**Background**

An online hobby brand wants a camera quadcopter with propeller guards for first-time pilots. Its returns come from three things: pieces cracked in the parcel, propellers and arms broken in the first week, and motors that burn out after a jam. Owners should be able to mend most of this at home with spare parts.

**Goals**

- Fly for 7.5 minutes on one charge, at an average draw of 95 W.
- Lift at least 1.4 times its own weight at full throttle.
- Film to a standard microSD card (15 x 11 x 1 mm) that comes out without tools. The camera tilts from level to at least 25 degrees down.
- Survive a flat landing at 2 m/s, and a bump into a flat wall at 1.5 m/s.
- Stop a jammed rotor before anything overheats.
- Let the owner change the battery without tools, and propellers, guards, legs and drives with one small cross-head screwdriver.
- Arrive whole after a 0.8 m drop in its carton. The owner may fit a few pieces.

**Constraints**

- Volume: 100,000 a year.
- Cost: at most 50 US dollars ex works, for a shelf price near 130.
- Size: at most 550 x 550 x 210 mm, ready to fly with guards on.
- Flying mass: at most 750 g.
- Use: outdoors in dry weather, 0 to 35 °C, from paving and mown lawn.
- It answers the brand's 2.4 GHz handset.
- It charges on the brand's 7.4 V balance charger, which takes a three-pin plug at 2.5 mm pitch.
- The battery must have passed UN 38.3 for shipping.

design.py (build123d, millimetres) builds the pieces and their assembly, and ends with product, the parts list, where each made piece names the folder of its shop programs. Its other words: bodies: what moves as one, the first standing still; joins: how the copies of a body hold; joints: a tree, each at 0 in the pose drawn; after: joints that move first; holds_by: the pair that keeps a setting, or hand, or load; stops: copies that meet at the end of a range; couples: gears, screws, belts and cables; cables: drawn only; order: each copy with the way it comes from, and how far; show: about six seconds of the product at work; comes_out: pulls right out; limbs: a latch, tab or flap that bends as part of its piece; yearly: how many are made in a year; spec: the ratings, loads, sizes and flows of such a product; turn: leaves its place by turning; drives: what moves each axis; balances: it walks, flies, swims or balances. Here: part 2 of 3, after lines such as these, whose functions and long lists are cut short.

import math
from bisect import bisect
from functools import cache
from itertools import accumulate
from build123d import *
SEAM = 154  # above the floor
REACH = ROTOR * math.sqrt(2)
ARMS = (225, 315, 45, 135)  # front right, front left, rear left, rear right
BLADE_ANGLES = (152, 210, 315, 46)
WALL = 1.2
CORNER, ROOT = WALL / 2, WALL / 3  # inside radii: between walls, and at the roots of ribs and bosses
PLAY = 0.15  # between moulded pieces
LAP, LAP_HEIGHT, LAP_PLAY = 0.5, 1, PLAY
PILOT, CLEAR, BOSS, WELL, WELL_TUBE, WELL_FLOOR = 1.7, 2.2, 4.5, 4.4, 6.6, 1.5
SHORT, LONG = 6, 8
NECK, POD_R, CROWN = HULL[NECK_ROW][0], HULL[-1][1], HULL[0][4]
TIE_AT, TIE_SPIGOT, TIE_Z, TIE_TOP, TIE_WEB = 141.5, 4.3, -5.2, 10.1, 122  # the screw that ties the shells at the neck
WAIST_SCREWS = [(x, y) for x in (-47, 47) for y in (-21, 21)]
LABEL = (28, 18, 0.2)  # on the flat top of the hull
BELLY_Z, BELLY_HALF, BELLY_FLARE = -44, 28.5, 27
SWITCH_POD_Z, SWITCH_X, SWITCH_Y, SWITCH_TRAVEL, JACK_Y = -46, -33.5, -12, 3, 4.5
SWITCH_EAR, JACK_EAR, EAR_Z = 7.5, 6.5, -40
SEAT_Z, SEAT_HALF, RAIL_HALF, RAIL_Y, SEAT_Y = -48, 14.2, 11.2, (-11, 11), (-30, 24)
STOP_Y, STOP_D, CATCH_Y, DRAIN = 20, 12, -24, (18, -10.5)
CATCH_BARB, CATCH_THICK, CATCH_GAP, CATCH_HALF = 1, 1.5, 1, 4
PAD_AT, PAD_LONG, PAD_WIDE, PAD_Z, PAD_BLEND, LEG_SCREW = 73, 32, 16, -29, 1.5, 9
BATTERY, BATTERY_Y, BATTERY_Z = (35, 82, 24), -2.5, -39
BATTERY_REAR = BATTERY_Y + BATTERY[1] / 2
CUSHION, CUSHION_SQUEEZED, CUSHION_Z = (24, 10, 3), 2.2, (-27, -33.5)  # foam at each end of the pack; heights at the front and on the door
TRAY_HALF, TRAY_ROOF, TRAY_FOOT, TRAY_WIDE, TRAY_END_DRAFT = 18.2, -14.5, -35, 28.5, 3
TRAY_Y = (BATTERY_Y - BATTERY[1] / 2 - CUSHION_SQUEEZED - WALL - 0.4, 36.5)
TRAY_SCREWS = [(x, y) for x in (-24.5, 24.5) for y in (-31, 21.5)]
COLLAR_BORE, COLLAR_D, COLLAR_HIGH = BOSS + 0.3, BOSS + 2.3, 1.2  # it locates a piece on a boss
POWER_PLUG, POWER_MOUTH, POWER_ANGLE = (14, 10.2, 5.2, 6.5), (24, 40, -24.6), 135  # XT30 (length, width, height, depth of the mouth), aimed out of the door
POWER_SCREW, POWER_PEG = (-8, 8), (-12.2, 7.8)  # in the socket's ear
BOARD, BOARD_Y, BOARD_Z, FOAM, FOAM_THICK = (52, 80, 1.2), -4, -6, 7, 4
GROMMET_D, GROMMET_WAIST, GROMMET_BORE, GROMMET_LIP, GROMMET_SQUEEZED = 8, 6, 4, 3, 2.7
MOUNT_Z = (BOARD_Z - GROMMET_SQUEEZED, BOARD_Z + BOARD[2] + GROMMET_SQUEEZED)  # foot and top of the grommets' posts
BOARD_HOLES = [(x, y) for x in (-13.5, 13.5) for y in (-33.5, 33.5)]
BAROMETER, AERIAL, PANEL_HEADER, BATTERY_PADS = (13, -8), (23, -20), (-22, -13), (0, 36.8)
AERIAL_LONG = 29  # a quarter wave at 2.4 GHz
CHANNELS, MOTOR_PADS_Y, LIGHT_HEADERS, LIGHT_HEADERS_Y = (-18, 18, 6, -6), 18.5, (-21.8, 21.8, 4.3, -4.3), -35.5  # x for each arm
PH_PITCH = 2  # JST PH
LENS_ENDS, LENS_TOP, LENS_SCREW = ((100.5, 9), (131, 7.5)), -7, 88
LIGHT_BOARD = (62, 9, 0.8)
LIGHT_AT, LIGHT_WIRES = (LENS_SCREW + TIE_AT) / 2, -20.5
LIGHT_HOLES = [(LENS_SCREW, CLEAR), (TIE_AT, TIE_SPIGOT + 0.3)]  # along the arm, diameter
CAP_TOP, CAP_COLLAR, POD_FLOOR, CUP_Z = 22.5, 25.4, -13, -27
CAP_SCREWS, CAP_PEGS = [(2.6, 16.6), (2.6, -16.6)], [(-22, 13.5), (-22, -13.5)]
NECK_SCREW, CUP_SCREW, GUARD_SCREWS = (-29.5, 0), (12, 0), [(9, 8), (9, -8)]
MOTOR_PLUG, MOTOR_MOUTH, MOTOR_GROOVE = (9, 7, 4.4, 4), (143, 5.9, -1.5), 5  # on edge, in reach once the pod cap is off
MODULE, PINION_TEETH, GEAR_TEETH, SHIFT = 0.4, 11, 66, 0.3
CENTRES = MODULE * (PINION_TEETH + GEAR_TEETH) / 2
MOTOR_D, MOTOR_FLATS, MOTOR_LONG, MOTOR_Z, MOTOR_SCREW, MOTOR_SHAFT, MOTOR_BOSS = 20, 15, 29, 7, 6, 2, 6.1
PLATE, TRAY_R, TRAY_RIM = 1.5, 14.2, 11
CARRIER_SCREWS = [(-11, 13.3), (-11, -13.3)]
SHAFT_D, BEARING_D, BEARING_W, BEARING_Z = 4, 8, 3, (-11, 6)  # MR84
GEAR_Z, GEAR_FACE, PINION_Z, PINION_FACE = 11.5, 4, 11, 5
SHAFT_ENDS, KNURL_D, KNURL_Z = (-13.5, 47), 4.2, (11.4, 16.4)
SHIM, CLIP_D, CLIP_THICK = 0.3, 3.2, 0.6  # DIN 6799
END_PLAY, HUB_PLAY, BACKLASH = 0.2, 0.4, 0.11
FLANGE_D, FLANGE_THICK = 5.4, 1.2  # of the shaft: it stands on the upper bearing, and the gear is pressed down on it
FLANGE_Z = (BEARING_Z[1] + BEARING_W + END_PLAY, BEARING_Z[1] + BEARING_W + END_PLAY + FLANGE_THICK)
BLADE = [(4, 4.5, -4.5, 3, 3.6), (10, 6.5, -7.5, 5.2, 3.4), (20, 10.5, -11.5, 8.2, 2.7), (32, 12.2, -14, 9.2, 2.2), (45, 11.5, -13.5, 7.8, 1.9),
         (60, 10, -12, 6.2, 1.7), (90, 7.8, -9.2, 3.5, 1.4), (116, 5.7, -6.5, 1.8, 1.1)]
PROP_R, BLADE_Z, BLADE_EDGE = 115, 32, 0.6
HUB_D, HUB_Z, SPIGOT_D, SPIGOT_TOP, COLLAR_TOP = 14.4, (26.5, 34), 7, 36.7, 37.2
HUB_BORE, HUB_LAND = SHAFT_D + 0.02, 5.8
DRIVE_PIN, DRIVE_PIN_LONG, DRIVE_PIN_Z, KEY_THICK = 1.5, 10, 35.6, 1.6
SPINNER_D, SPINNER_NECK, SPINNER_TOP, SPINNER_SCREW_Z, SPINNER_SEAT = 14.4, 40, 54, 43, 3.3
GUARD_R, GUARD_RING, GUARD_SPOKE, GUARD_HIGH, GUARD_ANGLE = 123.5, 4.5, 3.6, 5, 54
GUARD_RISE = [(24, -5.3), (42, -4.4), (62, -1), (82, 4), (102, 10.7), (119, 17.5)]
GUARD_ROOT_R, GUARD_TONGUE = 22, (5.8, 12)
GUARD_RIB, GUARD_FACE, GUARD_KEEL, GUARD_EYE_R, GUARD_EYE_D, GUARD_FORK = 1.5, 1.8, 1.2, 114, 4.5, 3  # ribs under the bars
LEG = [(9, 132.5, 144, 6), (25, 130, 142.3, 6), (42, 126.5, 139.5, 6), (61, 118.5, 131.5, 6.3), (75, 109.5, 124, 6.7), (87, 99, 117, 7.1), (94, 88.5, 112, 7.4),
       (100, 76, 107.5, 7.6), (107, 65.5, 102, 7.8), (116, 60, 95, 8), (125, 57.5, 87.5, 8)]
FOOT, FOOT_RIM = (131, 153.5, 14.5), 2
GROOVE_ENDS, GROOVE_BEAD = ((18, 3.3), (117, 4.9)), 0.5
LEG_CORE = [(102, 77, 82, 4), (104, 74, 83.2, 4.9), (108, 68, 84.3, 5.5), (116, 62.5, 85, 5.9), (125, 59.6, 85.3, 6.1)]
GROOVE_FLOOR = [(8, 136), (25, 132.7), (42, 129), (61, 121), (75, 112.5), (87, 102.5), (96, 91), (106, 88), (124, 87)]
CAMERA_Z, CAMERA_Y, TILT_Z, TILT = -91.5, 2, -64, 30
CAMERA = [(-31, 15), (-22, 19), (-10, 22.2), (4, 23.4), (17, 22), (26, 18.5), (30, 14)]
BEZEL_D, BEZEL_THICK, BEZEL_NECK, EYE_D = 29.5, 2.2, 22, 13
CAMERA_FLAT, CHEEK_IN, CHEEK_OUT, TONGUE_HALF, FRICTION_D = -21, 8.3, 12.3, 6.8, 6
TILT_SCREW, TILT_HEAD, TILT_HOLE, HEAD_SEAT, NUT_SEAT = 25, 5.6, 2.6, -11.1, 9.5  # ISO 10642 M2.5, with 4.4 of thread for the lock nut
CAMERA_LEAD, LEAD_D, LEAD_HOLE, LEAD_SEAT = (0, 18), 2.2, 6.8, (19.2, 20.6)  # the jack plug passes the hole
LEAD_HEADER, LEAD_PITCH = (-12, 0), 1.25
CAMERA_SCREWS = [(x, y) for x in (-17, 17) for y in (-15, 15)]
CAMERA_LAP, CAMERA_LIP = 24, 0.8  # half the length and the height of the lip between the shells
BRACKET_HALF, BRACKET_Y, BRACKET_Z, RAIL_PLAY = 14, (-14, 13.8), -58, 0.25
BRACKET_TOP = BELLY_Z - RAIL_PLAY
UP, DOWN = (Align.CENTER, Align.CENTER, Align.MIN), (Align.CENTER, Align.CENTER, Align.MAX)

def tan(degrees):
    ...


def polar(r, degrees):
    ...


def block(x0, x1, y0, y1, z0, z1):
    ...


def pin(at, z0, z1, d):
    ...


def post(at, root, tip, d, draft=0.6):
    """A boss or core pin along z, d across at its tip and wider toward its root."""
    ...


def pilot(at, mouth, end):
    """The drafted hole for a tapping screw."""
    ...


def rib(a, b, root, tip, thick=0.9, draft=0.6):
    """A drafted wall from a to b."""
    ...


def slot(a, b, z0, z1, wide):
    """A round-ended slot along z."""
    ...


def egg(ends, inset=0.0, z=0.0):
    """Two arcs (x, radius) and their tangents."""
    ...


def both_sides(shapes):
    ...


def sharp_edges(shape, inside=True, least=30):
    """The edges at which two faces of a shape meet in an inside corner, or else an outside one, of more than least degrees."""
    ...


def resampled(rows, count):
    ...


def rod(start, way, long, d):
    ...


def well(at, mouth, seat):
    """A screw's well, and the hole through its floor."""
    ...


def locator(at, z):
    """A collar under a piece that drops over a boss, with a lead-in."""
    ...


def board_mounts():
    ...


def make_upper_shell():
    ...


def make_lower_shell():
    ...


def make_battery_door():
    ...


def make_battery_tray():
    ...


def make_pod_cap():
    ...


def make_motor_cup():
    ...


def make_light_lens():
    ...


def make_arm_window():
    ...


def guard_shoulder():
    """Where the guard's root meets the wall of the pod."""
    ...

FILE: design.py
def guard_band(below, above, keel=0.0):
    """A dished solid of revolution that follows the guard's underside; a keel deepens it toward the root."""
    (r0, z0), (r1, z1) = GUARD_RISE[0], GUARD_RISE[-1]
    rise = lambda dz, drop: Edge.make_spline([(r, 0, z + dz - drop * (r1 - r) / (r1 - r0)) for r, z in GUARD_RISE], [(1, 0, 0), (1, 0, 0.42)])
    ends = [[(r0, 0, z0 + below - keel), (1, 0, z0 + below - keel), (1, 0, z0 + above), (r0, 0, z0 + above)],
            [(r1, 0, z1 + below), (190, 0, z1 + below), (190, 0, z1 + above), (r1, 0, z1 + above)]]
    outline = Wire([rise(below, keel), rise(above, 0), *(Edge.make_line(a, b) for run in ends for a, b in zip(run, run[1:]))])
    return Solid.revolve(Face(outline), 180, Axis.Z).rotate(Axis.Z, -90)


def guard_bars(ring, spoke, root, z):
    """Ring and three spokes in plan."""
    middle = GUARD_R - GUARD_RING / 2
    with BuildSketch() as bars:
        Circle(middle + ring / 2)
        Circle(middle - ring / 2, mode=Mode.SUBTRACT)
        Polygon((0, 0), polar(300, -GUARD_ANGLE), polar(300, GUARD_ANGLE), align=None, mode=Mode.INTERSECT)
        with PolarLocations(root, 3, -GUARD_ANGLE, 3 * GUARD_ANGLE):
            Rectangle(GUARD_R, spoke, align=(Align.MIN, Align.CENTER))
        Circle(middle + ring / 2, mode=Mode.INTERSECT)
        far = [v for v in bars.vertices() if math.hypot(v.X, v.Y) > 100]
        fillet([v for v in far if abs(v.Y) < 10], 6.5 + (GUARD_SPOKE - spoke) / 2)
        corners = sorted((v for v in bars.vertices() if abs(v.Y) > 80), key=lambda v: math.hypot(v.X, v.Y))
        fillet(corners[:2], 2)
        fillet([v for v in bars.vertices() if abs(v.Y) > 80 and abs(math.hypot(v.X, v.Y) - middle - ring / 2) < 0.01], 1.5 + ring / 2)
    return bars.sketch.face().outer_wire().moved(Pos(0, 0, z))


def make_guard():
    low = GUARD_RISE[0][1]
    rib_r = GUARD_R - 0.3 - GUARD_RIB / 2
    with BuildPart() as bars:
        add(Solid.make_loft([guard_bars(GUARD_RING + grow, GUARD_SPOKE + grow, POD_R - 1, z) for grow, z in ((0.5, low - 1), (-0.2, low + 30))], ruled=True))
        with BuildSketch(Plane.XY.offset(low)) as blends:  # of the spokes into the root
            Circle(GUARD_ROOT_R - 0.2)
            with PolarLocations(0, 3, -GUARD_ANGLE, 3 * GUARD_ANGLE):
                Rectangle(GUARD_ROOT_R + 8, GUARD_SPOKE, align=(Align.MIN, Align.CENTER))
            fillet([v for v in blends.vertices() if math.hypot(v.X, v.Y) < GUARD_ROOT_R], 4)
            Circle(POD_R - 1, mode=Mode.SUBTRACT)
            with Locations((guard_shoulder() + 0.1, 0)):
                Rectangle(50, 70, align=(Align.MAX, Align.CENTER), mode=Mode.SUBTRACT)
        extrude(amount=GUARD_HIGH + 1, taper=0.6)
        add(guard_band(GUARD_FACE, GUARD_HIGH), mode=Mode.INTERSECT)
    with BuildPart() as ribs:  # under each spoke and the ring's outer edge; the middle one forks at an eye
        with BuildSketch(Plane.XY.offset(low - 2)):
            Circle(rib_r + GUARD_RIB / 2)
            Circle(rib_r - GUARD_RIB / 2, mode=Mode.SUBTRACT)
            Polygon((0, 0), polar(300, -GUARD_ANGLE), polar(300, GUARD_ANGLE), align=None, mode=Mode.INTERSECT)
            with PolarLocations(0, 2, -GUARD_ANGLE, 4 * GUARD_ANGLE):
                Rectangle(rib_r, GUARD_RIB, align=(Align.MIN, Align.CENTER))
            Rectangle(GUARD_EYE_R, GUARD_RIB, align=(Align.MIN, Align.CENTER))
            for way in (-1, 1):
                fork = Vector(polar(rib_r, way * GUARD_FORK)) - Vector(GUARD_EYE_R, 0)
                with Locations(Location((GUARD_EYE_R, 0), math.degrees(math.atan2(fork.Y, fork.X)))):
                    Rectangle(fork.length, GUARD_RIB - 0.3, align=(Align.MIN, Align.CENTER))
            add(Face(guard_bars(GUARD_RING - 0.4, GUARD_SPOKE - 0.4, POD_R, 0)), mode=Mode.INTERSECT)
            with Locations((GUARD_EYE_R, 0)):
                Circle(GUARD_EYE_D / 2)
                Circle(GUARD_EYE_D / 2 - 1.1, mode=Mode.SUBTRACT)
        extrude(amount=32, dir=(0, 0, 1))
        add(guard_band(0, GUARD_FACE + 1, GUARD_KEEL), mode=Mode.INTERSECT)
    with BuildPart() as guard:
        with BuildSketch(Plane.XY.offset(low)):
            Circle(GUARD_ROOT_R)
            with Locations((guard_shoulder(), 0)):
                Rectangle(50, 50, align=(Align.MAX, Align.CENTER), mode=Mode.SUBTRACT)
            with Locations((GUARD_TONGUE[0], 0)):
                Rectangle(10, 2 * GUARD_TONGUE[1], align=(Align.MIN, Align.CENTER))
        extrude(amount=GUARD_FACE)
        extrude(guard.faces().sort_by(Axis.Z)[-1], GUARD_HIGH - GUARD_FACE, taper=0.6)
        add([bars.part, ribs.part])
        with BuildSketch(Plane.XY.offset(low + GUARD_HIGH)):  # coring
            Circle(GUARD_ROOT_R - 2.5)
            with Locations((GUARD_SCREWS[0][0] + 3.2, 0)):
                Rectangle(50, 50, align=(Align.MAX, Align.CENTER), mode=Mode.SUBTRACT)
            with Locations((GUARD_TONGUE[0] + 2, 0)):
                Rectangle(8, 10, align=(Align.MIN, Align.CENTER))
        extrude(amount=2 - GUARD_HIGH, mode=Mode.SUBTRACT)
        add([pilot(at, low, low + GUARD_HIGH) for at in GUARD_SCREWS], mode=Mode.SUBTRACT)
    return guard.part


def leg_section(z, x0, x1, half, full=0.1):
    """A full oval across the leg, which leans in from its middle plane."""
    shape = [(0, 0), (0.012, 0.95), (full, 1.12), (1 - full, 1.12), (0.988, 0.95), (1, 0)]
    return Wire([Edge.make_bezier(*[(x0 + (x1 - x0) * u, way * half * v, z) for u, v in shape]) for way in (1, -1)])


def leg_groove(grow=0.0):
    """The long recess in the leg's outer face."""
    outline = Face(egg(GROOVE_ENDS, -grow)).moved(Plane((150, 0, 0), x_dir=(0, 0, 1), z_dir=(-1, 0, 0)).location)
    floor = Edge.make_spline([(x - grow * 1.5, -10, z) for z, x in GROOVE_FLOOR])
    corners = [floor @ 1, (160, -10, GROOVE_FLOOR[-1][0]), (160, -10, GROOVE_FLOOR[0][0]), floor @ 0]
    side = Face(Wire([floor, *(Edge.make_line(a, b) for a, b in zip(corners, corners[1:]))]))
    return Solid.extrude_taper(outline, (-70, 0, 0), 0.6) & Solid.extrude(side, (0, 20, 0))


def leg_pocket(grow=0.0):
    """The coring of the leg's head, from above."""
    top = LEG[-1][0]
    return Solid.make_loft([leg_section(z - grow * (z < top), x0 - grow, x1 + grow, half + grow) for z, x0, x1, half in LEG_CORE], ruled=True)


def foot_hollow(grow=0.0):
    ankle, x0, x1, half = LEG[0]
    return Solid.make_loft([leg_section(0, FOOT[0] + 2 - grow, FOOT[1] - 2.5 + grow, FOOT[2] - 2.5 + grow, 0.3), leg_section(ankle, x0 + 2.2 - grow, x1 - 2.8 + grow, half - 2.2 + grow),
                            leg_section(ankle + 3.5 + grow, x0 + 2.4 - grow, x1 - 3.6 + grow, half - 2.4 + grow)], ruled=True)


def make_leg():
    top, ankle = LEG[-1][0], LEG[0][0]
    screws = [(PAD_AT + way * LEG_SCREW, 0) for way in (-1, 1)]
    with BuildPart() as pocket:
        add(leg_pocket())
        add([*(post(at, 80, top, WELL_TUBE) for at in screws), rib(*screws, 80, top, 1.4), post((PAD_AT, 0), 80, top, WELL + 0.1)], mode=Mode.SUBTRACT)
    with BuildPart() as groove:
        add(leg_groove())
        with BuildSketch(Plane.XZ):  # a rib runs down the middle of the recess
            with BuildLine():
                edge = Spline([(r[2] - 2.2, r[0]) for r in LEG])
                Polyline(edge @ 1, (60, top), (60, ankle), edge @ 0)
            make_face()
        extrude(amount=0.7, both=True, mode=Mode.SUBTRACT)
    with BuildPart() as leg:
        shank = Solid.make_loft([leg_section(*r) for r in resampled(LEG, 19)])
        add([shank, shank.moved(Pos(GROOVE_BEAD, 0)) & leg_groove(1)])  # a bead runs round the recess
        add(Solid.make_loft([leg_section(0, *FOOT, 0.3), leg_section(FOOT_RIM, *FOOT, 0.3), leg_section(*LEG[0])], ruled=True))
        add([pocket.part, groove.part], mode=Mode.SUBTRACT)
        add(foot_hollow(), mode=Mode.SUBTRACT)
        add(post((PAD_AT, 0), top, top + 3, WELL - 0.1))  # peg
        add([s for at in screws for s in well(at, 70, top - 2)], mode=Mode.SUBTRACT)
    return leg.part


# ---------------------------------------------------------------- drive and rotor

def teeth(count, shift, backlash, phase):
    """The outline of an involute spur gear with a pressure angle of 20 degrees."""
    pitch = MODULE * count / 2
    base, tip, root = pitch * math.cos(math.radians(20)), pitch + MODULE * (1 + shift), pitch - MODULE * (1.25 - shift)
    involute = lambda r: math.sqrt(max(r * r / base ** 2 - 1, 0)) - math.acos(min(base / r, 1))
    half = lambda r: math.degrees((MODULE * (math.pi / 2 + 2 * shift * tan(20)) - backlash) / (2 * pitch) + involute(pitch) - involute(r))
    start, edges = max(base, root), []
    for k in range(count):
        a = (k + phase) * 360 / count
        for way in (-1, 1):
            edges.append(Edge.make_three_point_arc(*(polar(r, a + way * half(r)) for r in (start, 0.6 * start + 0.4 * tip, tip))))
            if start > root:
                edges.append(Edge.make_line(polar(root, a + way * half(root)), polar(start, a + way * half(start))))
        edges += [Edge.make_line(polar(tip, a - half(tip)), polar(tip, a + half(tip))), Edge.make_line(polar(root, a + half(root)), polar(root, a + 360 / count - half(root)))]
    return Face(Wire(edges))


def motor_outline(grow, z):
    return (Face(Wire.make_circle(MOTOR_D / 2 + grow)) & Face.make_rect(2 * MOTOR_D, MOTOR_FLATS + 2 * grow)).faces()[0].moved(Pos(0, 0, z))


def make_carrier():
    top, ears, bottom = MOTOR_Z + PLATE, CAP_SCREWS + CARRIER_SCREWS, BEARING_Z[0]
    at_motor, bore = Pos(-CENTRES, 0), 2 * (TRAY_R - WALL) - 0.2
    tube = post((0, 0), top, bottom, BEARING_D + 1.9, 0.7)
    with BuildPart() as hollow:  # under the plate: the motor's pocket, and the cells between the ribs of the bearing tube
        add(post((0, 0), -1, MOTOR_Z, bore))
        extrude(at_motor * motor_outline(0.2, -1), MOTOR_Z + 1, dir=(0, 0, 1), taper=0.6)
        add([tube, *(rib(polar(4.8, a), polar(TRAY_R - 0.6, a), MOTOR_Z + 0.1, 0.5, 1) for a in (0, 81, -81))], mode=Mode.SUBTRACT)
        fillet([e for e in sharp_edges(hollow.part, False) if e.center().Z > 1], CORNER)
    with BuildPart() as dish:  # over the plate, under the gear
        add(post((0, 0), TRAY_RIM + 1, top, bore))
        add(pin((0, 0), MOTOR_Z, BEARING_Z[1] + BEARING_W, BEARING_D + 2.3), mode=Mode.SUBTRACT)
        fillet(dish.edges().group_by(Axis.Z)[0].sort_by(Edge.length)[-1], CORNER)
    with BuildPart() as carrier:
        add(post((0, 0), 0, TRAY_RIM, 2 * TRAY_R - 0.3, 0.8))
        extrude(at_motor * motor_outline(1.45, 0), top, dir=(0, 0, 1), taper=0.6)
        fillet(sharp_edges(carrier.part), CORNER)
        with BuildSketch():
            for x, y in ears:
                SlotCenterPoint((0.85 * x, 0.85 * y), (x, y), BOSS + 0.3)
            with Locations(*CARRIER_SCREWS):
                Circle(COLLAR_D / 2)
        extrude(amount=PLATE)
        fillet([e for e in sharp_edges(carrier.part) if abs(e.center().Z - PLATE) < 0.01], ROOT)
        add([tube, *(locator(at, 0) for at in CARRIER_SCREWS)])
        add([hollow.part, dish.part, block(-TRAY_R - 2, -TRAY_R + 3, -4.5, 4.5, top, TRAY_RIM)], mode=Mode.SUBTRACT)
        add([*(pin((0, 0), z, z + BEARING_W, BEARING_D - 0.06) for z in BEARING_Z), post((0, 0), bottom, BEARING_Z[1] + 1, 6.8, 0.7)], mode=Mode.SUBTRACT)
        with Locations((0, 0, bottom), Location((0, 0, BEARING_Z[1] + BEARING_W), (180, 0, 0))):
            Cone(BEARING_D / 2 + 0.27, BEARING_D / 2 - 0.03, 0.3, align=UP, mode=Mode.SUBTRACT)  # lead-in
        add([pin((-CENTRES, 0), MOTOR_Z, top, MOTOR_BOSS + 0.1), *(pin((-CENTRES + way * MOTOR_SCREW, 0), MOTOR_Z, top, CLEAR) for way in (-1, 1)),
             *(pin(at, 0, PLATE, CLEAR) for at in ears)], mode=Mode.SUBTRACT)
    return carrier.part


def make_main_gear():
    seat, end, rim = FLANGE_Z[1], HUB_Z[0] - HUB_PLAY, MODULE * GEAR_TEETH / 2 - 2
    with BuildPart() as gear:
        extrude(teeth(GEAR_TEETH, -SHIFT, BACKLASH, 0.5).moved(Pos(0, 0, GEAR_Z)), GEAR_FACE, dir=(0, 0, 1))
        add([pin((0, 0), z, z + 1.2, 2 * rim) for z in (GEAR_Z, GEAR_Z + GEAR_FACE - 1.2)], mode=Mode.SUBTRACT)
        with BuildSketch(Plane.XZ):  # hub: it stands on the shaft's flange and carries the propeller
            Polygon((0, seat), (3.7, seat), (3.8, GEAR_Z + 2), (3.7, KNURL_Z[1]), (3.4, KNURL_Z[1] + 1), (3.25, end), (0, end), align=None)
        revolve(axis=Axis.Z)
        with BuildSketch(Plane.XY.offset(GEAR_Z)) as windows:
            with PolarLocations(5, 6):
                Polygon((0, -1), (5.3, -3.6), (5.3, 3.6), (0, 1), align=None)
            fillet(windows.vertices(), 0.9)
        extrude(amount=GEAR_FACE, mode=Mode.SUBTRACT)
        add([pin((0, 0), *KNURL_Z, KNURL_D - 0.08), post((0, 0), end, KNURL_Z[1], KNURL_D, 0.7), post((0, 0), seat, KNURL_Z[0], KNURL_D - 0.08, 12)], mode=Mode.SUBTRACT)  # seat, relief and lead-in
    return gear.part


def make_pinion():
    """Pressed on by a flat anvil, until that meets the end of the motor's shaft."""
    with BuildPart() as pinion:
        extrude(teeth(PINION_TEETH, SHIFT, 0.02, 0), PINION_FACE, dir=(0, 0, 1))
        Cylinder(MOTOR_SHAFT / 2, PINION_FACE, align=UP, mode=Mode.SUBTRACT)
        Cone(MOTOR_SHAFT / 2 + 0.2, MOTOR_SHAFT / 2 - 0.1, 0.3, align=UP, mode=Mode.SUBTRACT)
    return pinion.part


def make_rotor_shaft():
    groove = BEARING_Z[0] - SHIM
    with BuildPart() as shaft:
        add(pin((0, 0), *SHAFT_ENDS, SHAFT_D))
        chamfer(shaft.edges().filter_by(GeomType.CIRCLE), 0.3)
        add([pin((0, 0), *KNURL_Z, KNURL_D), pin((0, 0), *FLANGE_Z, FLANGE_D)])  # knurl and flange for the gear
        add(pin((0, 0), groove - CLIP_THICK - 0.05, groove, SHAFT_D + 1) - pin((0, 0), *SHAFT_ENDS, CLIP_D), mode=Mode.SUBTRACT)  # DIN 6799 groove
        add([rod((-3, 0, DRIVE_PIN_Z), (1, 0, 0), 6, DRIVE_PIN + 0.05), rod((-3, 0, SPINNER_SCREW_Z), (1, 0, 0), 6, 1.6)], mode=Mode.SUBTRACT)
    return shaft.part


def blade_line(row, lift):
    """Points that shape a blade section from the trailing to the leading edge, lift thicknesses off its middle."""
    r, lead, trail, rise, thick = row
    edge, swell, camber = lift * BLADE_EDGE, lift * (BLADE_EDGE + (thick - BLADE_EDGE) * 4 / 3), 0.05 * (lead - trail)
    return [Vector(r, trail + (lead - trail) * u, BLADE_Z + rise * (u - 0.5) + z) for u, z in ((0, edge), (0.45, camber + swell), (0.88, camber + swell), (1, edge))]


def blade_rows():
    return resampled(BLADE, 20)


def make_propeller_ccw():
    sections = []
    for row in blade_rows():
        upper, lower = blade_line(row, 0.5), blade_line(row, -0.5)[::-1]
        sections.append(Wire([Edge.make_bezier(*upper), Edge.make_line(upper[-1], lower[0]), Edge.make_bezier(*lower), Edge.make_line(lower[-1], upper[0])]))
    with BuildPart() as propeller:
        blade = Solid.make_loft(sections)
        add([blade, blade.rotate(Axis.Z, 180)])
        with BuildSketch():
            Ellipse(PROP_R, 36)
        extrude(amount=50, mode=Mode.INTERSECT)
        add(pin((0, 0), HUB_Z[1] - 0.3, 50, HUB_D - 0.4), mode=Mode.SUBTRACT)
        with BuildSketch(Plane.XZ):
            r = HUB_D / 2
            Polygon((0, HUB_Z[0]), (r - 0.9, HUB_Z[0]), (r - 0.1, HUB_Z[0] + 1), (r, BLADE_Z), (r - 0.05, HUB_Z[1]),
                    (SPIGOT_D / 2, HUB_Z[1]), (SPIGOT_D / 2 - 0.05, SPIGOT_TOP), (0, SPIGOT_TOP), align=None)
        revolve(axis=Axis.Z)
        with BuildSketch(Plane.XZ):  # coring
            Polygon((3.5, HUB_Z[0]), (5.3, HUB_Z[0]), (5.15, HUB_Z[1] - 2), (3.65, HUB_Z[1] - 2), align=None)
        revolve(axis=Axis.Z, mode=Mode.SUBTRACT)
        add([pin((0, 0), HUB_Z[0], SPIGOT_TOP, HUB_BORE), post((0, 0), HUB_Z[0], BLADE_Z - HUB_LAND / 2, HUB_BORE, 4), post((0, 0), SPIGOT_TOP, BLADE_Z + HUB_LAND / 2, HUB_BORE, 1)],
            mode=Mode.SUBTRACT)  # a lead-in, and a parallel land that is pushed on the shaft
        add(block(-SPIGOT_D, SPIGOT_D, -0.8, 0.8, DRIVE_PIN_Z - DRIVE_PIN / 2 - END_PLAY, SPIGOT_TOP) & pin((0, 0), 0, 50, SPIGOT_D + 0.4), mode=Mode.SUBTRACT)  # for the drive pin
    return propeller.part


def make_propeller_cw():
    with BuildPart() as propeller:
        add(mirror(make_propeller_ccw(), Plane.XZ, mode=Mode.PRIVATE))
    return propeller.part

def make_lock_collar():
    floor, inside = DRIVE_PIN_Z - DRIVE_PIN / 2, DRIVE_PIN_LONG / 2 + 0.4
    with BuildPart() as collar:
        add(post((0, 0), HUB_Z[1], COLLAR_TOP, 2 * inside + 2.2, 1))
        add([post((0, 0), COLLAR_TOP, floor, 2 * inside, 1), pin((0, 0), HUB_Z[1], floor, SPIGOT_D + 0.2), block(-1, 1, -inside + 0.15, inside - 0.15, HUB_Z[1], floor)], mode=Mode.SUBTRACT)
        for turn in (0, 180):  # after a quarter turn one stop meets the pin, and the spinner's key drops in front of the other
            add([block(SPIGOT_D / 2 + 0.3, inside + 0.2, DRIVE_PIN / 2 + 0.1, DRIVE_PIN / 2 + 1.1, floor, COLLAR_TOP).rotate(Axis.Z, turn),
                 block(KEY_THICK / 2 + 0.25, KEY_THICK / 2 + 1.25, SPIGOT_D / 2 + 0.3, inside + 0.1, floor, COLLAR_TOP).rotate(Axis.Z, turn)])
    return collar.part


def make_spinner():
    r, foot, key_end = SPINNER_D / 2, COLLAR_TOP + 0.5, DRIVE_PIN_Z - 0.4
    key_sides = rib((0, -r), (0, r), SPINNER_NECK + 5, key_end, KEY_THICK, 0.7)
    with BuildPart() as keys:  # they lock the collar
        with BuildSketch(Plane.YZ):
            Polygon((3, SPINNER_NECK), (3, foot), (SPIGOT_D / 2 + 0.25, foot), (SPIGOT_D / 2 + 0.3, key_end), (5, key_end), (5.1, SPINNER_NECK), align=None)
            mirror(about=Plane.XZ)
        extrude(amount=KEY_THICK, both=True)
        add(key_sides, mode=Mode.INTERSECT)
    with BuildPart() as pocket:  # coring
        with BuildSketch(Plane.XZ):
            Polygon((3.5, SPINNER_NECK), (r - 1.2, SPINNER_NECK), (4.9, SPINNER_NECK + 4), (3.65, SPINNER_NECK + 4), align=None)
        revolve(axis=Axis.Z)
        add([rib((0, 0), (r, 0), SPINNER_NECK + 7, SPINNER_NECK - 1, 5.6, 1), key_sides], mode=Mode.SUBTRACT)
    with BuildPart() as spinner:
        with BuildSketch(Plane.XZ):
            with BuildLine():
                Polyline((0, SPINNER_TOP), (0, SPINNER_TOP - 2), (0.9, SPINNER_TOP - 3), (SHAFT_D / 2 + 0.02, SHAFT_ENDS[1] + 0.5),
                         (SHAFT_D / 2 + 0.15, foot), (3.4, foot), (3.5, SPINNER_NECK), (r, SPINNER_NECK))
                Bezier((r, SPINNER_NECK), (r - 0.7, SPINNER_NECK + 5.5), (3, SPINNER_TOP), (0, SPINNER_TOP))
            make_face()
        revolve(axis=Axis.Z)
        add(pocket.part, mode=Mode.SUBTRACT)
        add(keys.part)
        add([rod((SPINNER_SEAT, 0, SPINNER_SCREW_Z), (1, 0, 0), 6, 3.5), rod((0, 0, SPINNER_SCREW_Z), (1, 0, 0), 6, 1.8)], mode=Mode.SUBTRACT)
    return spinner.part


# ---------------------------------------------------------------- camera (origin on its axis, under the tilt pivot)

@cache
def camera_body(inset):
    nose, tail = CAMERA[0][0] + inset, CAMERA[-1][0] - inset
    with BuildPart() as body:
        with BuildSketch():
            with BuildLine():
                side = Spline([(r - inset * k, y) for (y, r), k in zip([(nose, CAMERA[0][1]), *CAMERA[1:-1], (tail, CAMERA[-1][1])], (0.6, 1.07, 1.02, 1, 1.03, 1.25, -0.1))])
                Polyline(side @ 1, (0, tail + 0.8), (0, nose - 0.5), side @ 0)  # the ends are shallow cones, for draft
            make_face()
        revolve(axis=Axis.Y)
        split(bisect_by=Plane.XY.offset(CAMERA_FLAT + inset))
    return body.part.solid().moved(Pos(0, -CAMERA_Y))


def camera_half(side, bosses):
    with BuildPart() as room:
        add(camera_body(WALL))
        add(bosses, mode=Mode.SUBTRACT)
    with BuildPart() as half:
        add(camera_body(0))
        add(room.part, mode=Mode.SUBTRACT)
        split(bisect_by=Plane.XY, keep=Keep.TOP if side > 0 else Keep.BOTTOM)
        add(rod((0, CAMERA[0][0] - CAMERA_Y - 1, 0), (0, 1, 0), 3, BEZEL_NECK + 0.2), mode=Mode.SUBTRACT)
    return half.part


def camera_lap(outside, inside, long, high):
    """A strip along each flank of the seam, between two depths under the skin."""
    outer, inner = (camera_body(inset).split(Plane.XY).faces().sort_by(Axis.Z)[0] for inset in (outside, inside))
    return Solid.extrude(Face(outer.outer_wire(), [inner.outer_wire()]), (0, 0, high)) & block(-30, 30, -long, long, 0, high)


def cheek_pockets(grow=0.0):
    return [Solid.make_loft([Wire.make_rect(w + 2 * grow, long + 2 * grow, Plane((way * (CHEEK_IN + 1.4 + w / 2), 0, z)))
                             for w, long, z in ((4, 16.6, 12), (1.6, 15.6, 23 + grow))], ruled=True) for way in (-1, 1)]


def make_camera_upper_shell():
    pivot, reach, (low, high) = TILT_Z - CAMERA_Z, BRACKET_Z - TILT_Z, LEAD_SEAT
    with BuildPart() as cheeks:
        with BuildSketch(Plane.YZ):  # the flat top stops the camera level, the slope stops it looking down; between them the cheek is relieved
            about = lambda y, z, angle: Vector(y, z).rotate(Axis.Z, -angle) + Vector(0, pivot)
            with BuildLine():
                relief = ThreePointArc(*(about(0, reach - 0.2, angle) for angle in (0, TILT / 2, TILT)))
                Polyline(relief @ 0, about(-1.5, reach, 0), about(-7, reach, 0), (-19, 10), (19, 10), about(6, reach, TILT), about(1.5, reach, TILT), relief @ 1)
            make_face()
        extrude(amount=20, both=True)
        with BuildSketch(Plane.XZ):
            Polygon((CHEEK_IN - 0.25, 10), (CHEEK_OUT + 4, 10), (CHEEK_OUT + 0.8, 24), (CHEEK_OUT, pivot + reach), (CHEEK_IN + 0.06, pivot + reach), align=None)
            mirror(about=Plane.YZ)
        extrude(amount=25, both=True, mode=Mode.INTERSECT)
        add(post(CAMERA_LEAD, 15, high, LEAD_HOLE + 4, 3))  # seat of the lead's strain relief
        add(camera_body(WALL / 2), mode=Mode.SUBTRACT)
    with BuildPart() as shell:
        add(camera_half(1, [*(post(at, 24, 0, WELL_TUBE) for at in CAMERA_SCREWS), post(CAMERA_LEAD, 24, low, LEAD_HOLE + 4, 3)]))
        add(cheeks.part)
        add([*cheek_pockets(), *(s for at in CAMERA_SCREWS for s in well(at, 30, WELL_FLOOR))], mode=Mode.SUBTRACT)
        add(camera_lap(LAP, WALL + PLAY, CAMERA_LAP + 0.2, CAMERA_LIP + PLAY), mode=Mode.SUBTRACT)  # rebate
        add([rod((-20, 0, pivot), (1, 0, 0), 40, TILT_HOLE), rod((HEAD_SEAT, 0, pivot), (-1, 0, 0), 9, TILT_HEAD),
             Solid.make_cone(TILT_HEAD / 2, 1, TILT_HEAD / 2 - 1, Plane((HEAD_SEAT, 0, pivot), z_dir=(1, 0, 0)))], mode=Mode.SUBTRACT)
        with BuildSketch(Plane.YZ.offset(NUT_SEAT)):  # nut trap
            with Locations((0, pivot)):
                RegularPolygon(2.6, 6, major_radius=False)
        extrude(amount=9, mode=Mode.SUBTRACT)
        add([pin(CAMERA_LEAD, low, high, LEAD_HOLE), post(CAMERA_LEAD, 12, low, LEAD_HOLE + 2, 1), post(CAMERA_LEAD, 26, high, LEAD_HOLE + 1.5, 3)], mode=Mode.SUBTRACT)
    return shell.part


def make_camera_lower_shell():
    tail = CAMERA[-1][0] - CAMERA_Y
    with BuildPart() as shell:
        keys = [rib((way * 7.85, -24), (way * 7.85, -20.5), -24, -1) for way in (-1, 1)]  # they keep the sensor upright
        ledges = [rib((x, y), (0.8 * x, 0.82 * y), -24, -1.1) + post((0.8 * x, 0.82 * y), -24, -1.1, 1.2) for x, y in CAMERA_SCREWS]  # the board lies on these, between the bosses
        add(camera_half(-1, [*(post(at, -24, 0, BOSS) for at in CAMERA_SCREWS), *keys, *ledges]))
        add(camera_lap(LAP + LAP_PLAY, 2 * LAP + LAP_PLAY, CAMERA_LAP, CAMERA_LIP))  # lip
        add([pilot(at, 0, -7.5) for at in CAMERA_SCREWS], mode=Mode.SUBTRACT)
        add(block(-6, 6, tail - 3, tail + 1, -2.8, 0), mode=Mode.SUBTRACT)  # for a microSD card, 11 x 1
        add([slot((x, -3), (x, 9), -25, -18, 1.6) for x in (-4, 0, 4)], mode=Mode.SUBTRACT)  # vents
    return shell.part


def make_bezel():
    """Along z; the face looks up."""
    r, neck, eye = BEZEL_D / 2, BEZEL_NECK / 2, EYE_D / 2
    with BuildPart() as bezel:
        with BuildSketch(Plane.XZ):
            Polygon((eye + 0.03, BEZEL_THICK), (r - 1.4, BEZEL_THICK - 0.2), (r, 0.8), (r, 0), (neck, 0), (neck, -1.4), (neck + 0.9, -1.4), (neck + 0.9, -2.6), (neck - 1.2, -2.6),
                    (neck - 1.3, 0.6), (eye + 1.3, 0.6), (eye + 1.2, -3.5), (eye + 0.12, -3.5), align=None)
        revolve(axis=Axis.Z)
    return bezel.part


def make_camera_bracket():
    (y0, y1), top, flange = BRACKET_Y, BRACKET_TOP, SEAT_Z + 1.3
    under, barb = top - CATCH_THICK, BELLY_Z + CATCH_BARB
    with BuildPart() as bracket:
        with BuildSketch(Plane.XY.offset(top)):
            with Locations((0, (y0 + y1) / 2)):
                RectangleRounded(2 * BRACKET_HALF, y1 - y0, 1.2)
        extrude(amount=BRACKET_Z - top, taper=1)
        add([block(way * (RAIL_HALF - 0.2), way * 20, y0, y1, SEAT_Z - RAIL_PLAY, flange) for way in (-1, 1)], mode=Mode.SUBTRACT)  # grooves for the rails
        with BuildSketch(Plane.YZ):
            with Locations((CAMERA_Y, TILT_Z)):
                Circle(3.6)
            Polygon((CAMERA_Y - 3.6, TILT_Z), (CAMERA_Y + 3.6, TILT_Z), (CAMERA_Y + 5, BRACKET_Z), (CAMERA_Y - 9, BRACKET_Z), align=None)
        extrude(amount=TONGUE_HALF, both=True)
        add(rod((0.04 - CHEEK_IN, CAMERA_Y, TILT_Z), (1, 0, 0), 2 * (CHEEK_IN - 0.04), FRICTION_D))  # the cheeks grip these faces
        with BuildSketch(Plane.YZ):  # spring tab; its barb snaps into the belly, and a nail gets under its end
            Polygon((y0 + 0.5, top), (CATCH_Y + 3.3, top), (CATCH_Y - 0.2, barb), (CATCH_Y - 1.4, barb), (CATCH_Y - 1.4, top), (CATCH_Y - 2.5, top),
                    (CATCH_Y - 6, top - 2), (CATCH_Y - 6, under - 2), (CATCH_Y - 2.2, under), (y0 + 0.5, under), align=None)
            ledge = under - CATCH_GAP  # it stops the tab before that yields
            Polygon((y0 + 0.5, ledge), (CATCH_Y + 1, ledge), (CATCH_Y + 1, ledge - 1.4), (y0 + 0.5, ledge - 2.6), align=None)
        extrude(amount=CATCH_HALF, both=True)
        with BuildSketch(Plane.XY.offset(top)):  # coring
            with Locations((0, (y0 + y1) / 2)):
                RectangleRounded(2 * RAIL_HALF - 3, y1 - y0 - 3.2, 1)
        extrude(amount=BRACKET_Z + 1.6 - top, taper=1, mode=Mode.SUBTRACT)
        with BuildSketch(Plane.XY.offset(BRACKET_Z + 1.6)):
            with Locations((0, CAMERA_Y - 0.8)):
                Rectangle(2 * TONGUE_HALF - 3.6, 6)
        extrude(amount=-4.6, taper=2, mode=Mode.SUBTRACT)
        add(rod((-20, CAMERA_Y, TILT_Z), (1, 0, 0), 40, TILT_HOLE), mode=Mode.SUBTRACT)
    return bracket.part


# ---------------------------------------------------------------- boards and pads

def make_main_board():
    with BuildPart() as board:
        with BuildSketch():
            RectangleRounded(*BOARD[:2], 2)
            with Locations(*BOARD_HOLES):
                Circle(GROMMET_WAIST / 2, mode=Mode.SUBTRACT)
        extrude(amount=BOARD[2])
    return board.part


def make_light_board():
    with BuildPart() as board:
        with BuildSketch():
            RectangleRounded(*LIGHT_BOARD[:2], 1)
            for x, d in LIGHT_HOLES:
                with Locations((x - LIGHT_AT, 0)):
                    Circle(d / 2, mode=Mode.SUBTRACT)
        extrude(amount=LIGHT_BOARD[2])
    return board.part


def make_battery_cushion():
    with BuildPart() as cushion:
        with BuildSketch():
            RectangleRounded(*CUSHION[:2], 1)
        extrude(amount=CUSHION[2])
    return cushion.part


def make_barometer_foam():
    with BuildPart() as foam:
        with BuildSketch():
            RectangleRounded(FOAM, FOAM, 1)
        extrude(amount=FOAM_THICK)
    return foam.part


def make_warning_label():
    """Printed: keep hands away until the rotors stand still."""
    with BuildPart() as label:
        with BuildSketch():
            RectangleRounded(*LABEL[:2], 2)
        extrude(amount=LABEL[2])
    return label.part


# ---------------------------------------------------------------- bought parts

def make_screw(d, long, head_d, head_high, tapping=False):
    """Pan head with a cross recess; the shank points down."""
    tip, tip_r = (0.8 * d, 0.2) if tapping else (0.12 * d, 0.38 * d)
    with BuildPart() as screw:
        with BuildSketch(Plane.XZ):
            Polygon((0, -long), (tip_r, -long), (d / 2, tip - long), (d / 2, 0), (head_d / 2, 0), (head_d / 2, head_high / 2), (0.33 * head_d, head_high), (0, head_high), align=None)
        revolve(axis=Axis.Z)
        with Locations((0, 0, head_high)):
            for turn in (0, 90):
                Box(0.5 * head_d, 0.12 * head_d, 0.55 * head_high, rotation=(0, 0, turn), align=DOWN, mode=Mode.SUBTRACT)
    return screw.part


def make_board_screw():
    """A tapping screw whose head has a flange that covers a grommet."""
    with BuildPart() as screw:
        add([make_screw(2, SHORT, 3.8, 1.66, True), pin((0, 0), 0, 0.5, GROMMET_D - 1)])
    return screw.part


def make_grommet():
    """Drawn free; its groove starts at z = 0."""
    with BuildPart() as grommet:
        add([pin((0, 0), -GROMMET_LIP, 0, GROMMET_D), pin((0, 0), 0, BOARD[2], GROMMET_WAIST), pin((0, 0), BOARD[2], BOARD[2] + GROMMET_LIP, GROMMET_D)])
        add(pin((0, 0), -GROMMET_LIP, BOARD[2] + GROMMET_LIP, GROMMET_BORE), mode=Mode.SUBTRACT)
    return grommet.part


def make_tilt_screw():
    """Countersunk head with a hexagon socket; the shank points down."""
    with BuildPart() as screw:
        with BuildSketch(Plane.XZ):
            Polygon((0, -TILT_SCREW), (1, -TILT_SCREW), (1.25, 0.25 - TILT_SCREW), (1.25, 1.25 - TILT_HEAD / 2), (TILT_HEAD / 2, 0), (0, 0), align=None)
        revolve(axis=Axis.Z)
        with BuildSketch():
            RegularPolygon(0.75, 6, major_radius=False)
        extrude(amount=-1.1, mode=Mode.SUBTRACT)
    return screw.part


def make_ring(outside, bore, high):
    with BuildPart() as ring:
        Cylinder(outside / 2, high, align=UP)
        Cylinder(bore / 2, high, align=UP, mode=Mode.SUBTRACT)
    return ring.part


def make_bearing_outer():
    """MR84ZZ, with its shields."""
    with BuildPart() as ring:
        add([make_ring(BEARING_D, 6.8, BEARING_W), make_ring(6.8, 5.7, BEARING_W - 0.6).moved(Pos(0, 0, 0.3))])
    return ring.part


def make_e_clip():
    with BuildPart() as clip:
        add(make_ring(7, CLIP_D, CLIP_THICK))
        with BuildSketch():
            Polygon((0, -1.3), (4, -2.2), (4, 2.2), (0, 1.3), align=None)
        extrude(amount=CLIP_THICK, mode=Mode.SUBTRACT)
    return clip.part


def make_drive_pin():
    with BuildPart() as dowel:
        Cylinder(DRIVE_PIN / 2, DRIVE_PIN_LONG, align=UP)
        chamfer(dowel.edges().filter_by(GeomType.CIRCLE), 0.15)
    return dowel.part


def make_lock_nut():
    with BuildPart() as nut:
        with BuildSketch():
            RegularPolygon(2.5, 6, major_radius=False)
        extrude(amount=2)
        Cylinder(2.3, 2.75, align=UP)
        Cylinder(1.25, 2.75, align=UP, mode=Mode.SUBTRACT)
    return nut.part


def make_motor():
    with BuildPart() as motor:
        extrude(motor_outline(0, 0), MOTOR_LONG - 5, dir=(0, 0, -1))
        fillet(motor.edges().group_by(Axis.Z)[-1], 0.9)
        extrude(motor_outline(-0.5, 5 - MOTOR_LONG), 5, dir=(0, 0, -1))  # brush cap
        add([pin((0, 0), 0, 1.6, MOTOR_BOSS), pin((0, 0), -MOTOR_LONG - 1.5, -MOTOR_LONG, MOTOR_BOSS),
             *(block(x - 0.2, x + 0.2, -1, 1, -MOTOR_LONG - 2.5, -MOTOR_LONG) for x in (-5, 5))])  # bearings and terminals
        add([pin((0, 0), -MOTOR_LONG + 1, 2, MOTOR_SHAFT + 0.06), *(pin((way * MOTOR_SCREW, 0), -4, 0, 2) for way in (-1, 1)),
             *both_sides([block(x - 1, x + 1, MOTOR_FLATS / 2 - 1, MOTOR_FLATS, -20, -16.5) for x in (-2.2, 2.2)])], mode=Mode.SUBTRACT)
    return motor.part


def make_motor_shaft():
    with BuildPart() as shaft:
        add(pin((0, 0), -MOTOR_LONG + 1.1, PINION_Z + PINION_FACE - MOTOR_Z, MOTOR_SHAFT))
        chamfer(shaft.edges().group_by(Axis.Z)[-1], 0.2)
        add(pin((0, 0), PINION_Z - MOTOR_Z + 0.5, PINION_Z + PINION_FACE - MOTOR_Z - 0.5, MOTOR_SHAFT + 0.02))  # straight knurl as sold, drawn at its mean diameter
    return shaft.part


def make_socket(long, wide, high, deep):
    """A two-pole housing along x, with a key; its mouth is at x = 0."""
    with BuildPart() as socket:
        add(block(-long, 0, -wide / 2, wide / 2, 0, high))
        add([block(-deep, 0, 0.7 - wide / 2, wide / 2 - 0.7, 0.7, high - 0.7), block(-deep, 0, -0.6, 0.6, 1, high)], mode=Mode.SUBTRACT)
    return socket.part


def make_plug(long, wide, high, deep, tight=0.0):
    with BuildPart() as plug:
        add([block(0, long - deep, -wide / 2, wide / 2, 0, high), block(-deep, 0, 0.7 - wide / 2 - tight, wide / 2 - 0.7 + tight, 0.7 - tight, high - 0.7 + tight), block(-deep, 0, -0.5, 0.5, 1, high)])
    return plug.part


def make_motor_socket():
    """A groove runs round it, for a notch in a panel."""
    _, wide, high, _ = MOTOR_PLUG
    with BuildPart() as socket:
        add(make_socket(*MOTOR_PLUG))
        add(block(-MOTOR_GROOVE - 0.55, -MOTOR_GROOVE + 0.55, -wide, wide, -1, high + 1) - block(-9, 0, 0.6 - wide / 2, wide / 2 - 0.6, 0.6, high - 0.6), mode=Mode.SUBTRACT)
    return socket.part


def make_battery_socket():
    """XT30, with an ear for a screw and a peg."""
    with BuildPart() as socket:
        add([make_socket(*POWER_PLUG), block(-POWER_PLUG[0], POWER_SCREW[0] + 2.5, POWER_PLUG[1] / 2, POWER_SCREW[1] + 2.5, 0, WALL)])
        add([pin(POWER_SCREW, 0, WALL, CLEAR), pin(POWER_PEG, 0, WALL, 1.8)], mode=Mode.SUBTRACT)
    return socket.part


def header_block(poles, pitch, inset, z0, z1):
    """The outline of a board connector, from z0 to z1 pitches high."""
    x, y = (poles + 0.95) * pitch / 2 - inset, 1.125 * pitch - inset
    return block(-x, x, -y, y, z0 * pitch, z1 * pitch)


def make_header(poles, pitch=PH_PITCH):
    """An upright socket on a board, with a keyway; its pins are left out."""
    with BuildPart() as header:
        add(header_block(poles, pitch, 0, 0, 3))
        add([header_block(poles, pitch, 0.5, 0.8, 3), block(-0.6, 0.6, 0, 2 * pitch, pitch, 3 * pitch)], mode=Mode.SUBTRACT)
    return header.part


def make_header_plug(poles, pitch=PH_PITCH):
    with BuildPart() as plug:
        add([header_block(poles, pitch, 0.485, 0.8, 3.5), header_block(poles, pitch, 0, 3.5, 4), block(-0.5, 0.5, 0, 1.125 * pitch, 1.1 * pitch, 3.5 * pitch)])
    return plug.part


def make_balance_plug():
    """Three poles at 2.5 mm; the lead enters at y = 0."""
    with BuildPart() as plug:
        add(block(-4.9, 4.9, 0, 7.5, -2, 2))
        add([block(x - 0.5, x + 0.5, 3, 7.5, -0.5, 0.5) for x in (-2.5, 0, 2.5)], mode=Mode.SUBTRACT)
    return plug.part


def make_battery():
    with BuildPart() as pack:
        Box(*BATTERY, align=UP)
        fillet(pack.edges(), 2)
        add(block(-7, 7, BATTERY[1] / 2, BATTERY[1] / 2 + 7, BATTERY[2] - 3.6, BATTERY[2] - 3.2))  # pull tab of its wrap
    return pack.part


def make_switch():
    """Slide switch with two ears; the lever points down and slides along y."""
    with BuildPart() as case:
        add([block(-2.9, 2.9, -SWITCH_EAR - 2.3, SWITCH_EAR + 2.3, 0, 0.5), block(-2.9, 2.9, -5, 5, -3.5, 2.5), *(block(-0.6, 0.6, y - 0.2, y + 0.2, 2.5, 6) for y in (-3, 0, 3))])
        add([*(pin((0, way * SWITCH_EAR), 0, 1, CLEAR) for way in (-1, 1)), block(-1.6, 1.6, -1.5 - SWITCH_TRAVEL / 2, 1.5 + SWITCH_TRAVEL / 2, -3.5, -1.5),
             block(-2.1, 2.1, -4.4, 4.4, -2.5, -0.9)], mode=Mode.SUBTRACT)
    return case.part


def make_switch_lever():
    with BuildPart() as lever:
        add([block(-1.5, 1.5, -1.5, 1.5, -7.5, -2.4), block(-2, 2, -2.6, 2.6, -2.45, -1)])
    return lever.part


def make_jack():
    """2.5 mm jack socket with one ear; its nose points down."""
    with BuildPart() as jack:
        add([block(-3.5, 3.5, -3.5, 3.5, SWITCH_POD_Z + WALL - EAR_Z, 6), pin((0, 0), SWITCH_POD_Z - EAR_Z, 0, 4.6), block(-2.5, 2.5, 0, JACK_EAR + 2.3, 0, 0.5),
             *(block(x - 0.2, x + 0.2, -1, 1, 6, 9) for x in (-2.4, 0, 2.4))])
        add([pin((0, 0), -8, 5.3, 2.5), pin((0, JACK_EAR), 0, 1, CLEAR)], mode=Mode.SUBTRACT)
    return jack.part


def make_jack_plug():
    with BuildPart() as plug:
        with BuildSketch(Plane.XZ):
            ribs = [p for z in (-13, -15, -17, -19) for p in ((2, z), (2, z - 1.2), (1.5, z - 1.2), (1.5, z - 2))]
            Polygon((0, 11), (0.8, 11), (1.25, 10.2), (1.25, 0), (3.2, 0), (3, -10), *ribs, (0, -21), align=None)
        revolve(axis=Axis.Z)
    return plug.part


def make_aerial():
    with BuildPart() as wire:
        Cylinder(0.5, AERIAL_LONG, align=UP)
    return wire.part


def make_camera_board():
    """WiFi camera module with its shield, card holder and sleeve aerial."""
    tail = CAMERA[-1][0] - CAMERA_Y
    with BuildPart() as board:
        add([block(-16.3, 16.3, -15, 17, -1, 0), block(-7.5, 7.5, 17, tail - 1.6, -1, 0), block(-9, 9, -8, 9, 0, 2.5), block(-7, 7, tail - 16, tail - 1.6, -2.8, -1),
             block(-5.5, 5.5, tail - 2, tail - 0.2, -2.4, -1.4), rod((12.5, -7, 1.3), (0, 1, 0), 16, 3)])
        add(make_header(3, LEAD_PITCH).moved(Pos(*LEAD_HEADER) * Rot(0, 0, 90)))
        add([pin(at, -1, 0, BOSS + 0.3) for at in CAMERA_SCREWS], mode=Mode.SUBTRACT)
    return board.part


def make_lead_stop():
    """Pulled through the shell from inside, after the jack plug: its soft cone snaps out, and its flange takes the pull."""
    r, neck, bore = LEAD_HOLE / 2, LEAD_SEAT[1] - LEAD_SEAT[0] + 0.1, LEAD_D / 2
    with BuildPart() as stop:
        with BuildSketch(Plane.XZ):
            Polygon((bore, -1.2), (r + 0.8, -1.2), (r + 0.8, 0), (r - 0.05, 0), (r - 0.05, neck), (r + 0.4, neck), (r - 1, neck + 2), (bore, neck + 2), align=None)
        revolve(axis=Axis.Z)
    return stop.part


def make_camera_eye():
    """Lens barrel and sensor, along z."""
    with BuildPart() as eye:
        add([pin((0, 0), -9, BEZEL_THICK - 0.4, EYE_D), block(-7.2, 7.2, -7.2, 7.2, -12.5, -9), pin((0, 0), -9, -3.5, EYE_D + 1)])
        add([pin((0, 0), BEZEL_THICK - 1, BEZEL_THICK, 8.5), pin((0, 0), BEZEL_THICK - 2, BEZEL_THICK, 3.5)], mode=Mode.SUBTRACT)
    return eye.part


# ---------------------------------------------------------------- assembly

FRAME = Pos(0, 0, SEAM)
ARM = [FRAME * Rot(0, 0, a) for a in ARMS]
POD = [arm * Pos(REACH, 0) for arm in ARM]
MOTOR = [pod * Pos(-CENTRES, 0, MOTOR_Z) for pod in POD]
SPIN = [pod * Rot(0, 0, blade - a) for pod, blade, a in zip(POD, BLADE_ANGLES, ARMS)]
CAM = FRAME * Pos(0, CAMERA_Y, CAMERA_Z)
NOSE = CAM * Pos(0, CAMERA[0][0] - CAMERA_Y - PLAY, 0) * Rot(90, 0, 0)
PIVOT = CAM * Pos(0, 0, TILT_Z - CAMERA_Z)
FLIP = Rot(180, 0, 0)
DECK = FRAME * Pos(0, BOARD_Y, BOARD_Z + BOARD[2])  # the main board's upper face
PANEL_PLUG_AT, LIGHT_PLUGS_AT = DECK * Pos(*PANEL_HEADER) * Rot(0, 0, 90), [DECK * Pos(x, LIGHT_HEADERS_Y) for x in LIGHT_HEADERS]
LEAD_PLUG_AT = CAM * Pos(*LEAD_HEADER) * Rot(0, 0, 90)
MOTOR_PLUG_AT = Pos(*MOTOR_MOUTH) * Rot(-90, 0, 0)
POWER_PLUG_AT = FRAME * Pos(*POWER_MOUTH) * Rot(0, 0, POWER_ANGLE)
BALANCE_PLUG_AT = FRAME * Pos(-6, 43.8, -26.3) * Rot(0, 0, 90)  # tucked behind the door
CUSHIONS_AT = [FRAME * Pos(0, TRAY_Y[0] + WALL + (CUSHION_Z[0] - TRAY_FOOT) * tan(TRAY_END_DRAFT), CUSHION_Z[0]) * Rot(-90 - TRAY_END_DRAFT, 0, 0),
               FRAME * Pos(0, BATTERY_REAR + CUSHION_SQUEEZED, CUSHION_Z[1]) * Rot(90, 0, 0)]

if __name__ == "__main__":
    short, long = (make_screw(2, n, 3.8, 1.66, True) for n in (SHORT, LONG))
    cap, cup, guard, leg, lens, window = make_pod_cap(), make_motor_cup(), make_guard(), make_leg(), make_light_lens(), make_arm_window()
    carrier, gear, pinion, shaft, collar, spinner = make_carrier(), make_main_gear(), make_pinion(), make_rotor_shaft(), make_lock_collar(), make_spinner()
    ccw, cw, motor, motor_shaft, light, cushion = make_propeller_ccw(), make_propeller_cw(), make_motor(), make_motor_shaft(), make_light_board(), make_battery_cushion()
    outer, inner, shim, clip, dowel = make_bearing_outer(), make_ring(5.5, SHAFT_D, BEARING_W), make_ring(6, SHAFT_D + 0.05, SHIM), make_e_clip(), make_drive_pin()
    motor_screw, spinner_screw, motor_socket, motor_plug = make_screw(2, 4, 4, 1.6), make_screw(1.6, 5, 3.2, 1.3), make_motor_socket(), make_plug(*MOTOR_PLUG, 0.015)
    grommet, board_screw, light_socket, light_plug = make_grommet(), make_board_screw(), make_header(2), make_header_plug(2)
    assembly = Compound(children=[
        FRAME * make_lower_shell(),  # Lower shell-1
        FRAME * make_upper_shell(),  # Upper shell-1
        FRAME * Pos(0, 0, CROWN) * make_warning_label(),  # Warning label-1
        FRAME * make_battery_door(),  # Battery door-1
        FRAME * make_battery_tray(),  # Battery tray-1
        FRAME * Pos(0, BATTERY_Y, BATTERY_Z) * make_battery(),  # Battery-1
        *[place * cushion for place in CUSHIONS_AT],  # Battery cushion
        POWER_PLUG_AT * make_battery_socket(),  # Battery socket-1
        POWER_PLUG_AT * make_plug(*POWER_PLUG),  # Battery plug-1
        BALANCE_PLUG_AT * make_balance_plug(),  # Balance plug-1
        FRAME * Pos(0, BOARD_Y, BOARD_Z) * make_main_board(),  # Main board-1
        *[FRAME * Pos(*at, BOARD_Z) * grommet for at in board_mounts()],  # Board grommet
        DECK * Pos(*BAROMETER) * make_barometer_foam(),  # Barometer foam-1
        DECK * Pos(*AERIAL) * make_aerial(),  # Aerial-1
        *[place * light_socket for place in LIGHT_PLUGS_AT],  # Light socket
        *[place * light_plug for place in LIGHT_PLUGS_AT],  # Light plug
        PANEL_PLUG_AT * make_header(5),  # Panel socket-1
        PANEL_PLUG_AT * make_header_plug(5),  # Panel plug-1
        FRAME * Pos(SWITCH_X, SWITCH_Y, EAR_Z) * make_switch(),  # Power switch-1
        FRAME * Pos(SWITCH_X, SWITCH_Y - SWITCH_TRAVEL / 2, EAR_Z) * make_switch_lever(),  # Switch lever-1
        FRAME * Pos(SWITCH_X, JACK_Y, EAR_Z) * make_jack(),  # Camera socket-1
        FRAME * Pos(SWITCH_X, JACK_Y, SWITCH_POD_Z) * make_jack_plug(),  # Camera plug-1
        *[arm * lens for arm in ARM],  # Light lens
        *[arm * window for arm in ARM],  # Arm window
        *[arm * Pos(LIGHT_AT, 0, LENS_TOP + LIGHT_BOARD[2]) * FLIP * light for arm in ARM[:2]],  # Front light board
        *[arm * Pos(LIGHT_AT, 0, LENS_TOP + LIGHT_BOARD[2]) * FLIP * light for arm in ARM[2:]],  # Rear light board
        *[arm * Pos(0, 0, -SEAM) * leg for arm in ARM],  # Leg
        *[pod * cap for pod in POD],  # Pod cap
        *[pod * cup for pod in POD],  # Motor cup
        *[pod * guard for pod in POD],  # Propeller guard
        *[pod * carrier for pod in POD],  # Drive carrier
        *[place * motor for place in MOTOR],  # Motor
        *[place * motor_shaft for place in MOTOR],  # Motor shaft
        *[arm * MOTOR_PLUG_AT * motor_socket for arm in ARM],  # Motor socket
        *[arm * MOTOR_PLUG_AT * motor_plug for arm in ARM],  # Motor plug
        *[pod * Pos(-CENTRES, 0, PINION_Z) * pinion for pod in POD],  # Pinion
        *[pod * gear for pod in POD],  # Main gear
        *[spin * shaft for spin in SPIN],  # Rotor shaft
        *[pod * Pos(0, 0, z) * outer for pod in POD for z in BEARING_Z],  # Bearing outer ring
        *[pod * Pos(0, 0, z) * inner for pod in POD for z in BEARING_Z],  # Bearing inner ring
        *[pod * Pos(0, 0, BEARING_Z[0] - SHIM) * shim for pod in POD],  # Shim
        *[pod * Pos(0, 0, BEARING_Z[0] - SHIM - CLIP_THICK) * Rot(0, 0, 180) * clip for pod in POD],  # E-clip
        *[spin * ccw for spin in SPIN[::2]],  # Propeller anticlockwise
        *[spin * cw for spin in SPIN[1::2]],  # Propeller clockwise
        *[spin * Pos(-DRIVE_PIN_LONG / 2, 0, DRIVE_PIN_Z) * Rot(0, 90, 0) * dowel for spin in SPIN],  # Drive pin
        *[spin * collar for spin in SPIN],  # Lock collar
        *[spin * spinner for spin in SPIN],  # Spinner
        FRAME * make_camera_bracket(),  # Camera bracket-1
        CAM * make_camera_upper_shell(),  # Camera upper shell-1
        CAM * make_camera_lower_shell(),  # Camera lower shell-1
        CAM * make_camera_board(),  # Camera board-1
        CAM * Pos(*CAMERA_LEAD, LEAD_SEAT[0]) * make_lead_stop(),  # Lead stop-1
        LEAD_PLUG_AT * make_header_plug(3, LEAD_PITCH),  # Lead plug-1
        NOSE * make_bezel(),  # Bezel-1
        NOSE * make_camera_eye(),  # Camera lens-1
        PIVOT * Pos(HEAD_SEAT, 0) * Rot(0, -90, 0) * make_tilt_screw(),  # Tilt screw-1
        PIVOT * Pos(NUT_SEAT, 0) * Rot(0, 90, 0) * Rot(0, 0, 90) * make_lock_nut(),  # Tilt nut-1
        *[CAM * Pos(*at, WELL_FLOOR) * long for at in CAMERA_SCREWS],  # Camera screw
        *[spin * Pos(SPINNER_SEAT, 0, SPINNER_SCREW_Z) * Rot(0, 90, 0) * spinner_screw for spin in SPIN],  # Spinner screw
        *[place * Pos(way * MOTOR_SCREW, 0, PLATE) * motor_screw for place in MOTOR for way in (-1, 1)],  # Motor screw
        *[pod * Pos(*at, PLATE) * short for pod in POD for at in CARRIER_SCREWS],  # Carrier screw
        *[pod * Pos(*at, -WELL_FLOOR) * FLIP * long for pod in POD for at in CAP_SCREWS],  # Cap screw
        *[pod * Pos(*NECK_SCREW, POD_FLOOR - WALL) * FLIP * long for pod in POD],  # Neck screw
        *[pod * Pos(*CUP_SCREW, POD_FLOOR - WALL) * FLIP * short for pod in POD],  # Cup screw
        *[pod * Pos(*at, GUARD_RISE[0][1] - WELL_FLOOR) * FLIP * short for pod in POD for at in GUARD_SCREWS],  # Guard screw
        *[place * Pos(0, 0, -WELL_FLOOR) * FLIP * long for place in [*(arm * Pos(PAD_AT, 0) for arm in ARM), *(FRAME * Pos(*at) for at in WAIST_SCREWS)]],  # Shell screw
        *[arm * Pos(PAD_AT + way * LEG_SCREW, 0, PAD_Z - 2) * FLIP * long for arm in ARM for way in (-1, 1)],  # Leg screw
        *[arm * Pos(TIE_AT, 0, TIE_Z + WELL_FLOOR) * long for arm in ARM],  # Tie screw
        *[arm * Pos(LENS_SCREW, 0, LENS_TOP + LIGHT_BOARD[2]) * short for arm in ARM],  # Lens screw
        *[FRAME * Pos(*at, TRAY_FOOT + WELL_FLOOR) * short for at in TRAY_SCREWS],  # Tray screw
        POWER_PLUG_AT * Pos(*POWER_SCREW, WALL) * short,  # Socket screw-1
        *[FRAME * Pos(*at, MOUNT_Z[1]) * board_screw for at in board_mounts()],  # Board screw
        *[FRAME * Pos(SWITCH_X, y, EAR_Z + 0.5) * make_screw(2, 5, 3.8, 1.66, True) for y in (SWITCH_Y - SWITCH_EAR, SWITCH_Y + SWITCH_EAR, JACK_Y + JACK_EAR)],  # Switch screw
    ])


# ---------------------------------------------------------------- product

GOLD, BLACK = "#d2b48a paint", "black plastic"
CORNERS = ("front right", "front left", "rear left", "rear right")
PROPELLERS = ("Propeller anticlockwise-1", "Propeller clockwise-1", "Propeller anticlockwise-2", "Propeller clockwise-2")
LIGHTS = ("Front light board-1", "Front light board-2", "Rear light board-1", "Rear light board-2")
FOUR, ABOVE, BELOW = range(4), [0, 0, 1], [0, 0, -1]
DOOR, PLUG_PULL = ["Battery door-1", "Battery cushion-2"], 30
DOOR_ASIDE = {"aside": {name: [0, 130, 0] for name in DOOR}}
MOTOR_NAME = "brushed DC motor 132, 7.4 V, 50000 rpm free, 0.4 ohm, 18 A stalled, with knurled shaft and suppression capacitors"
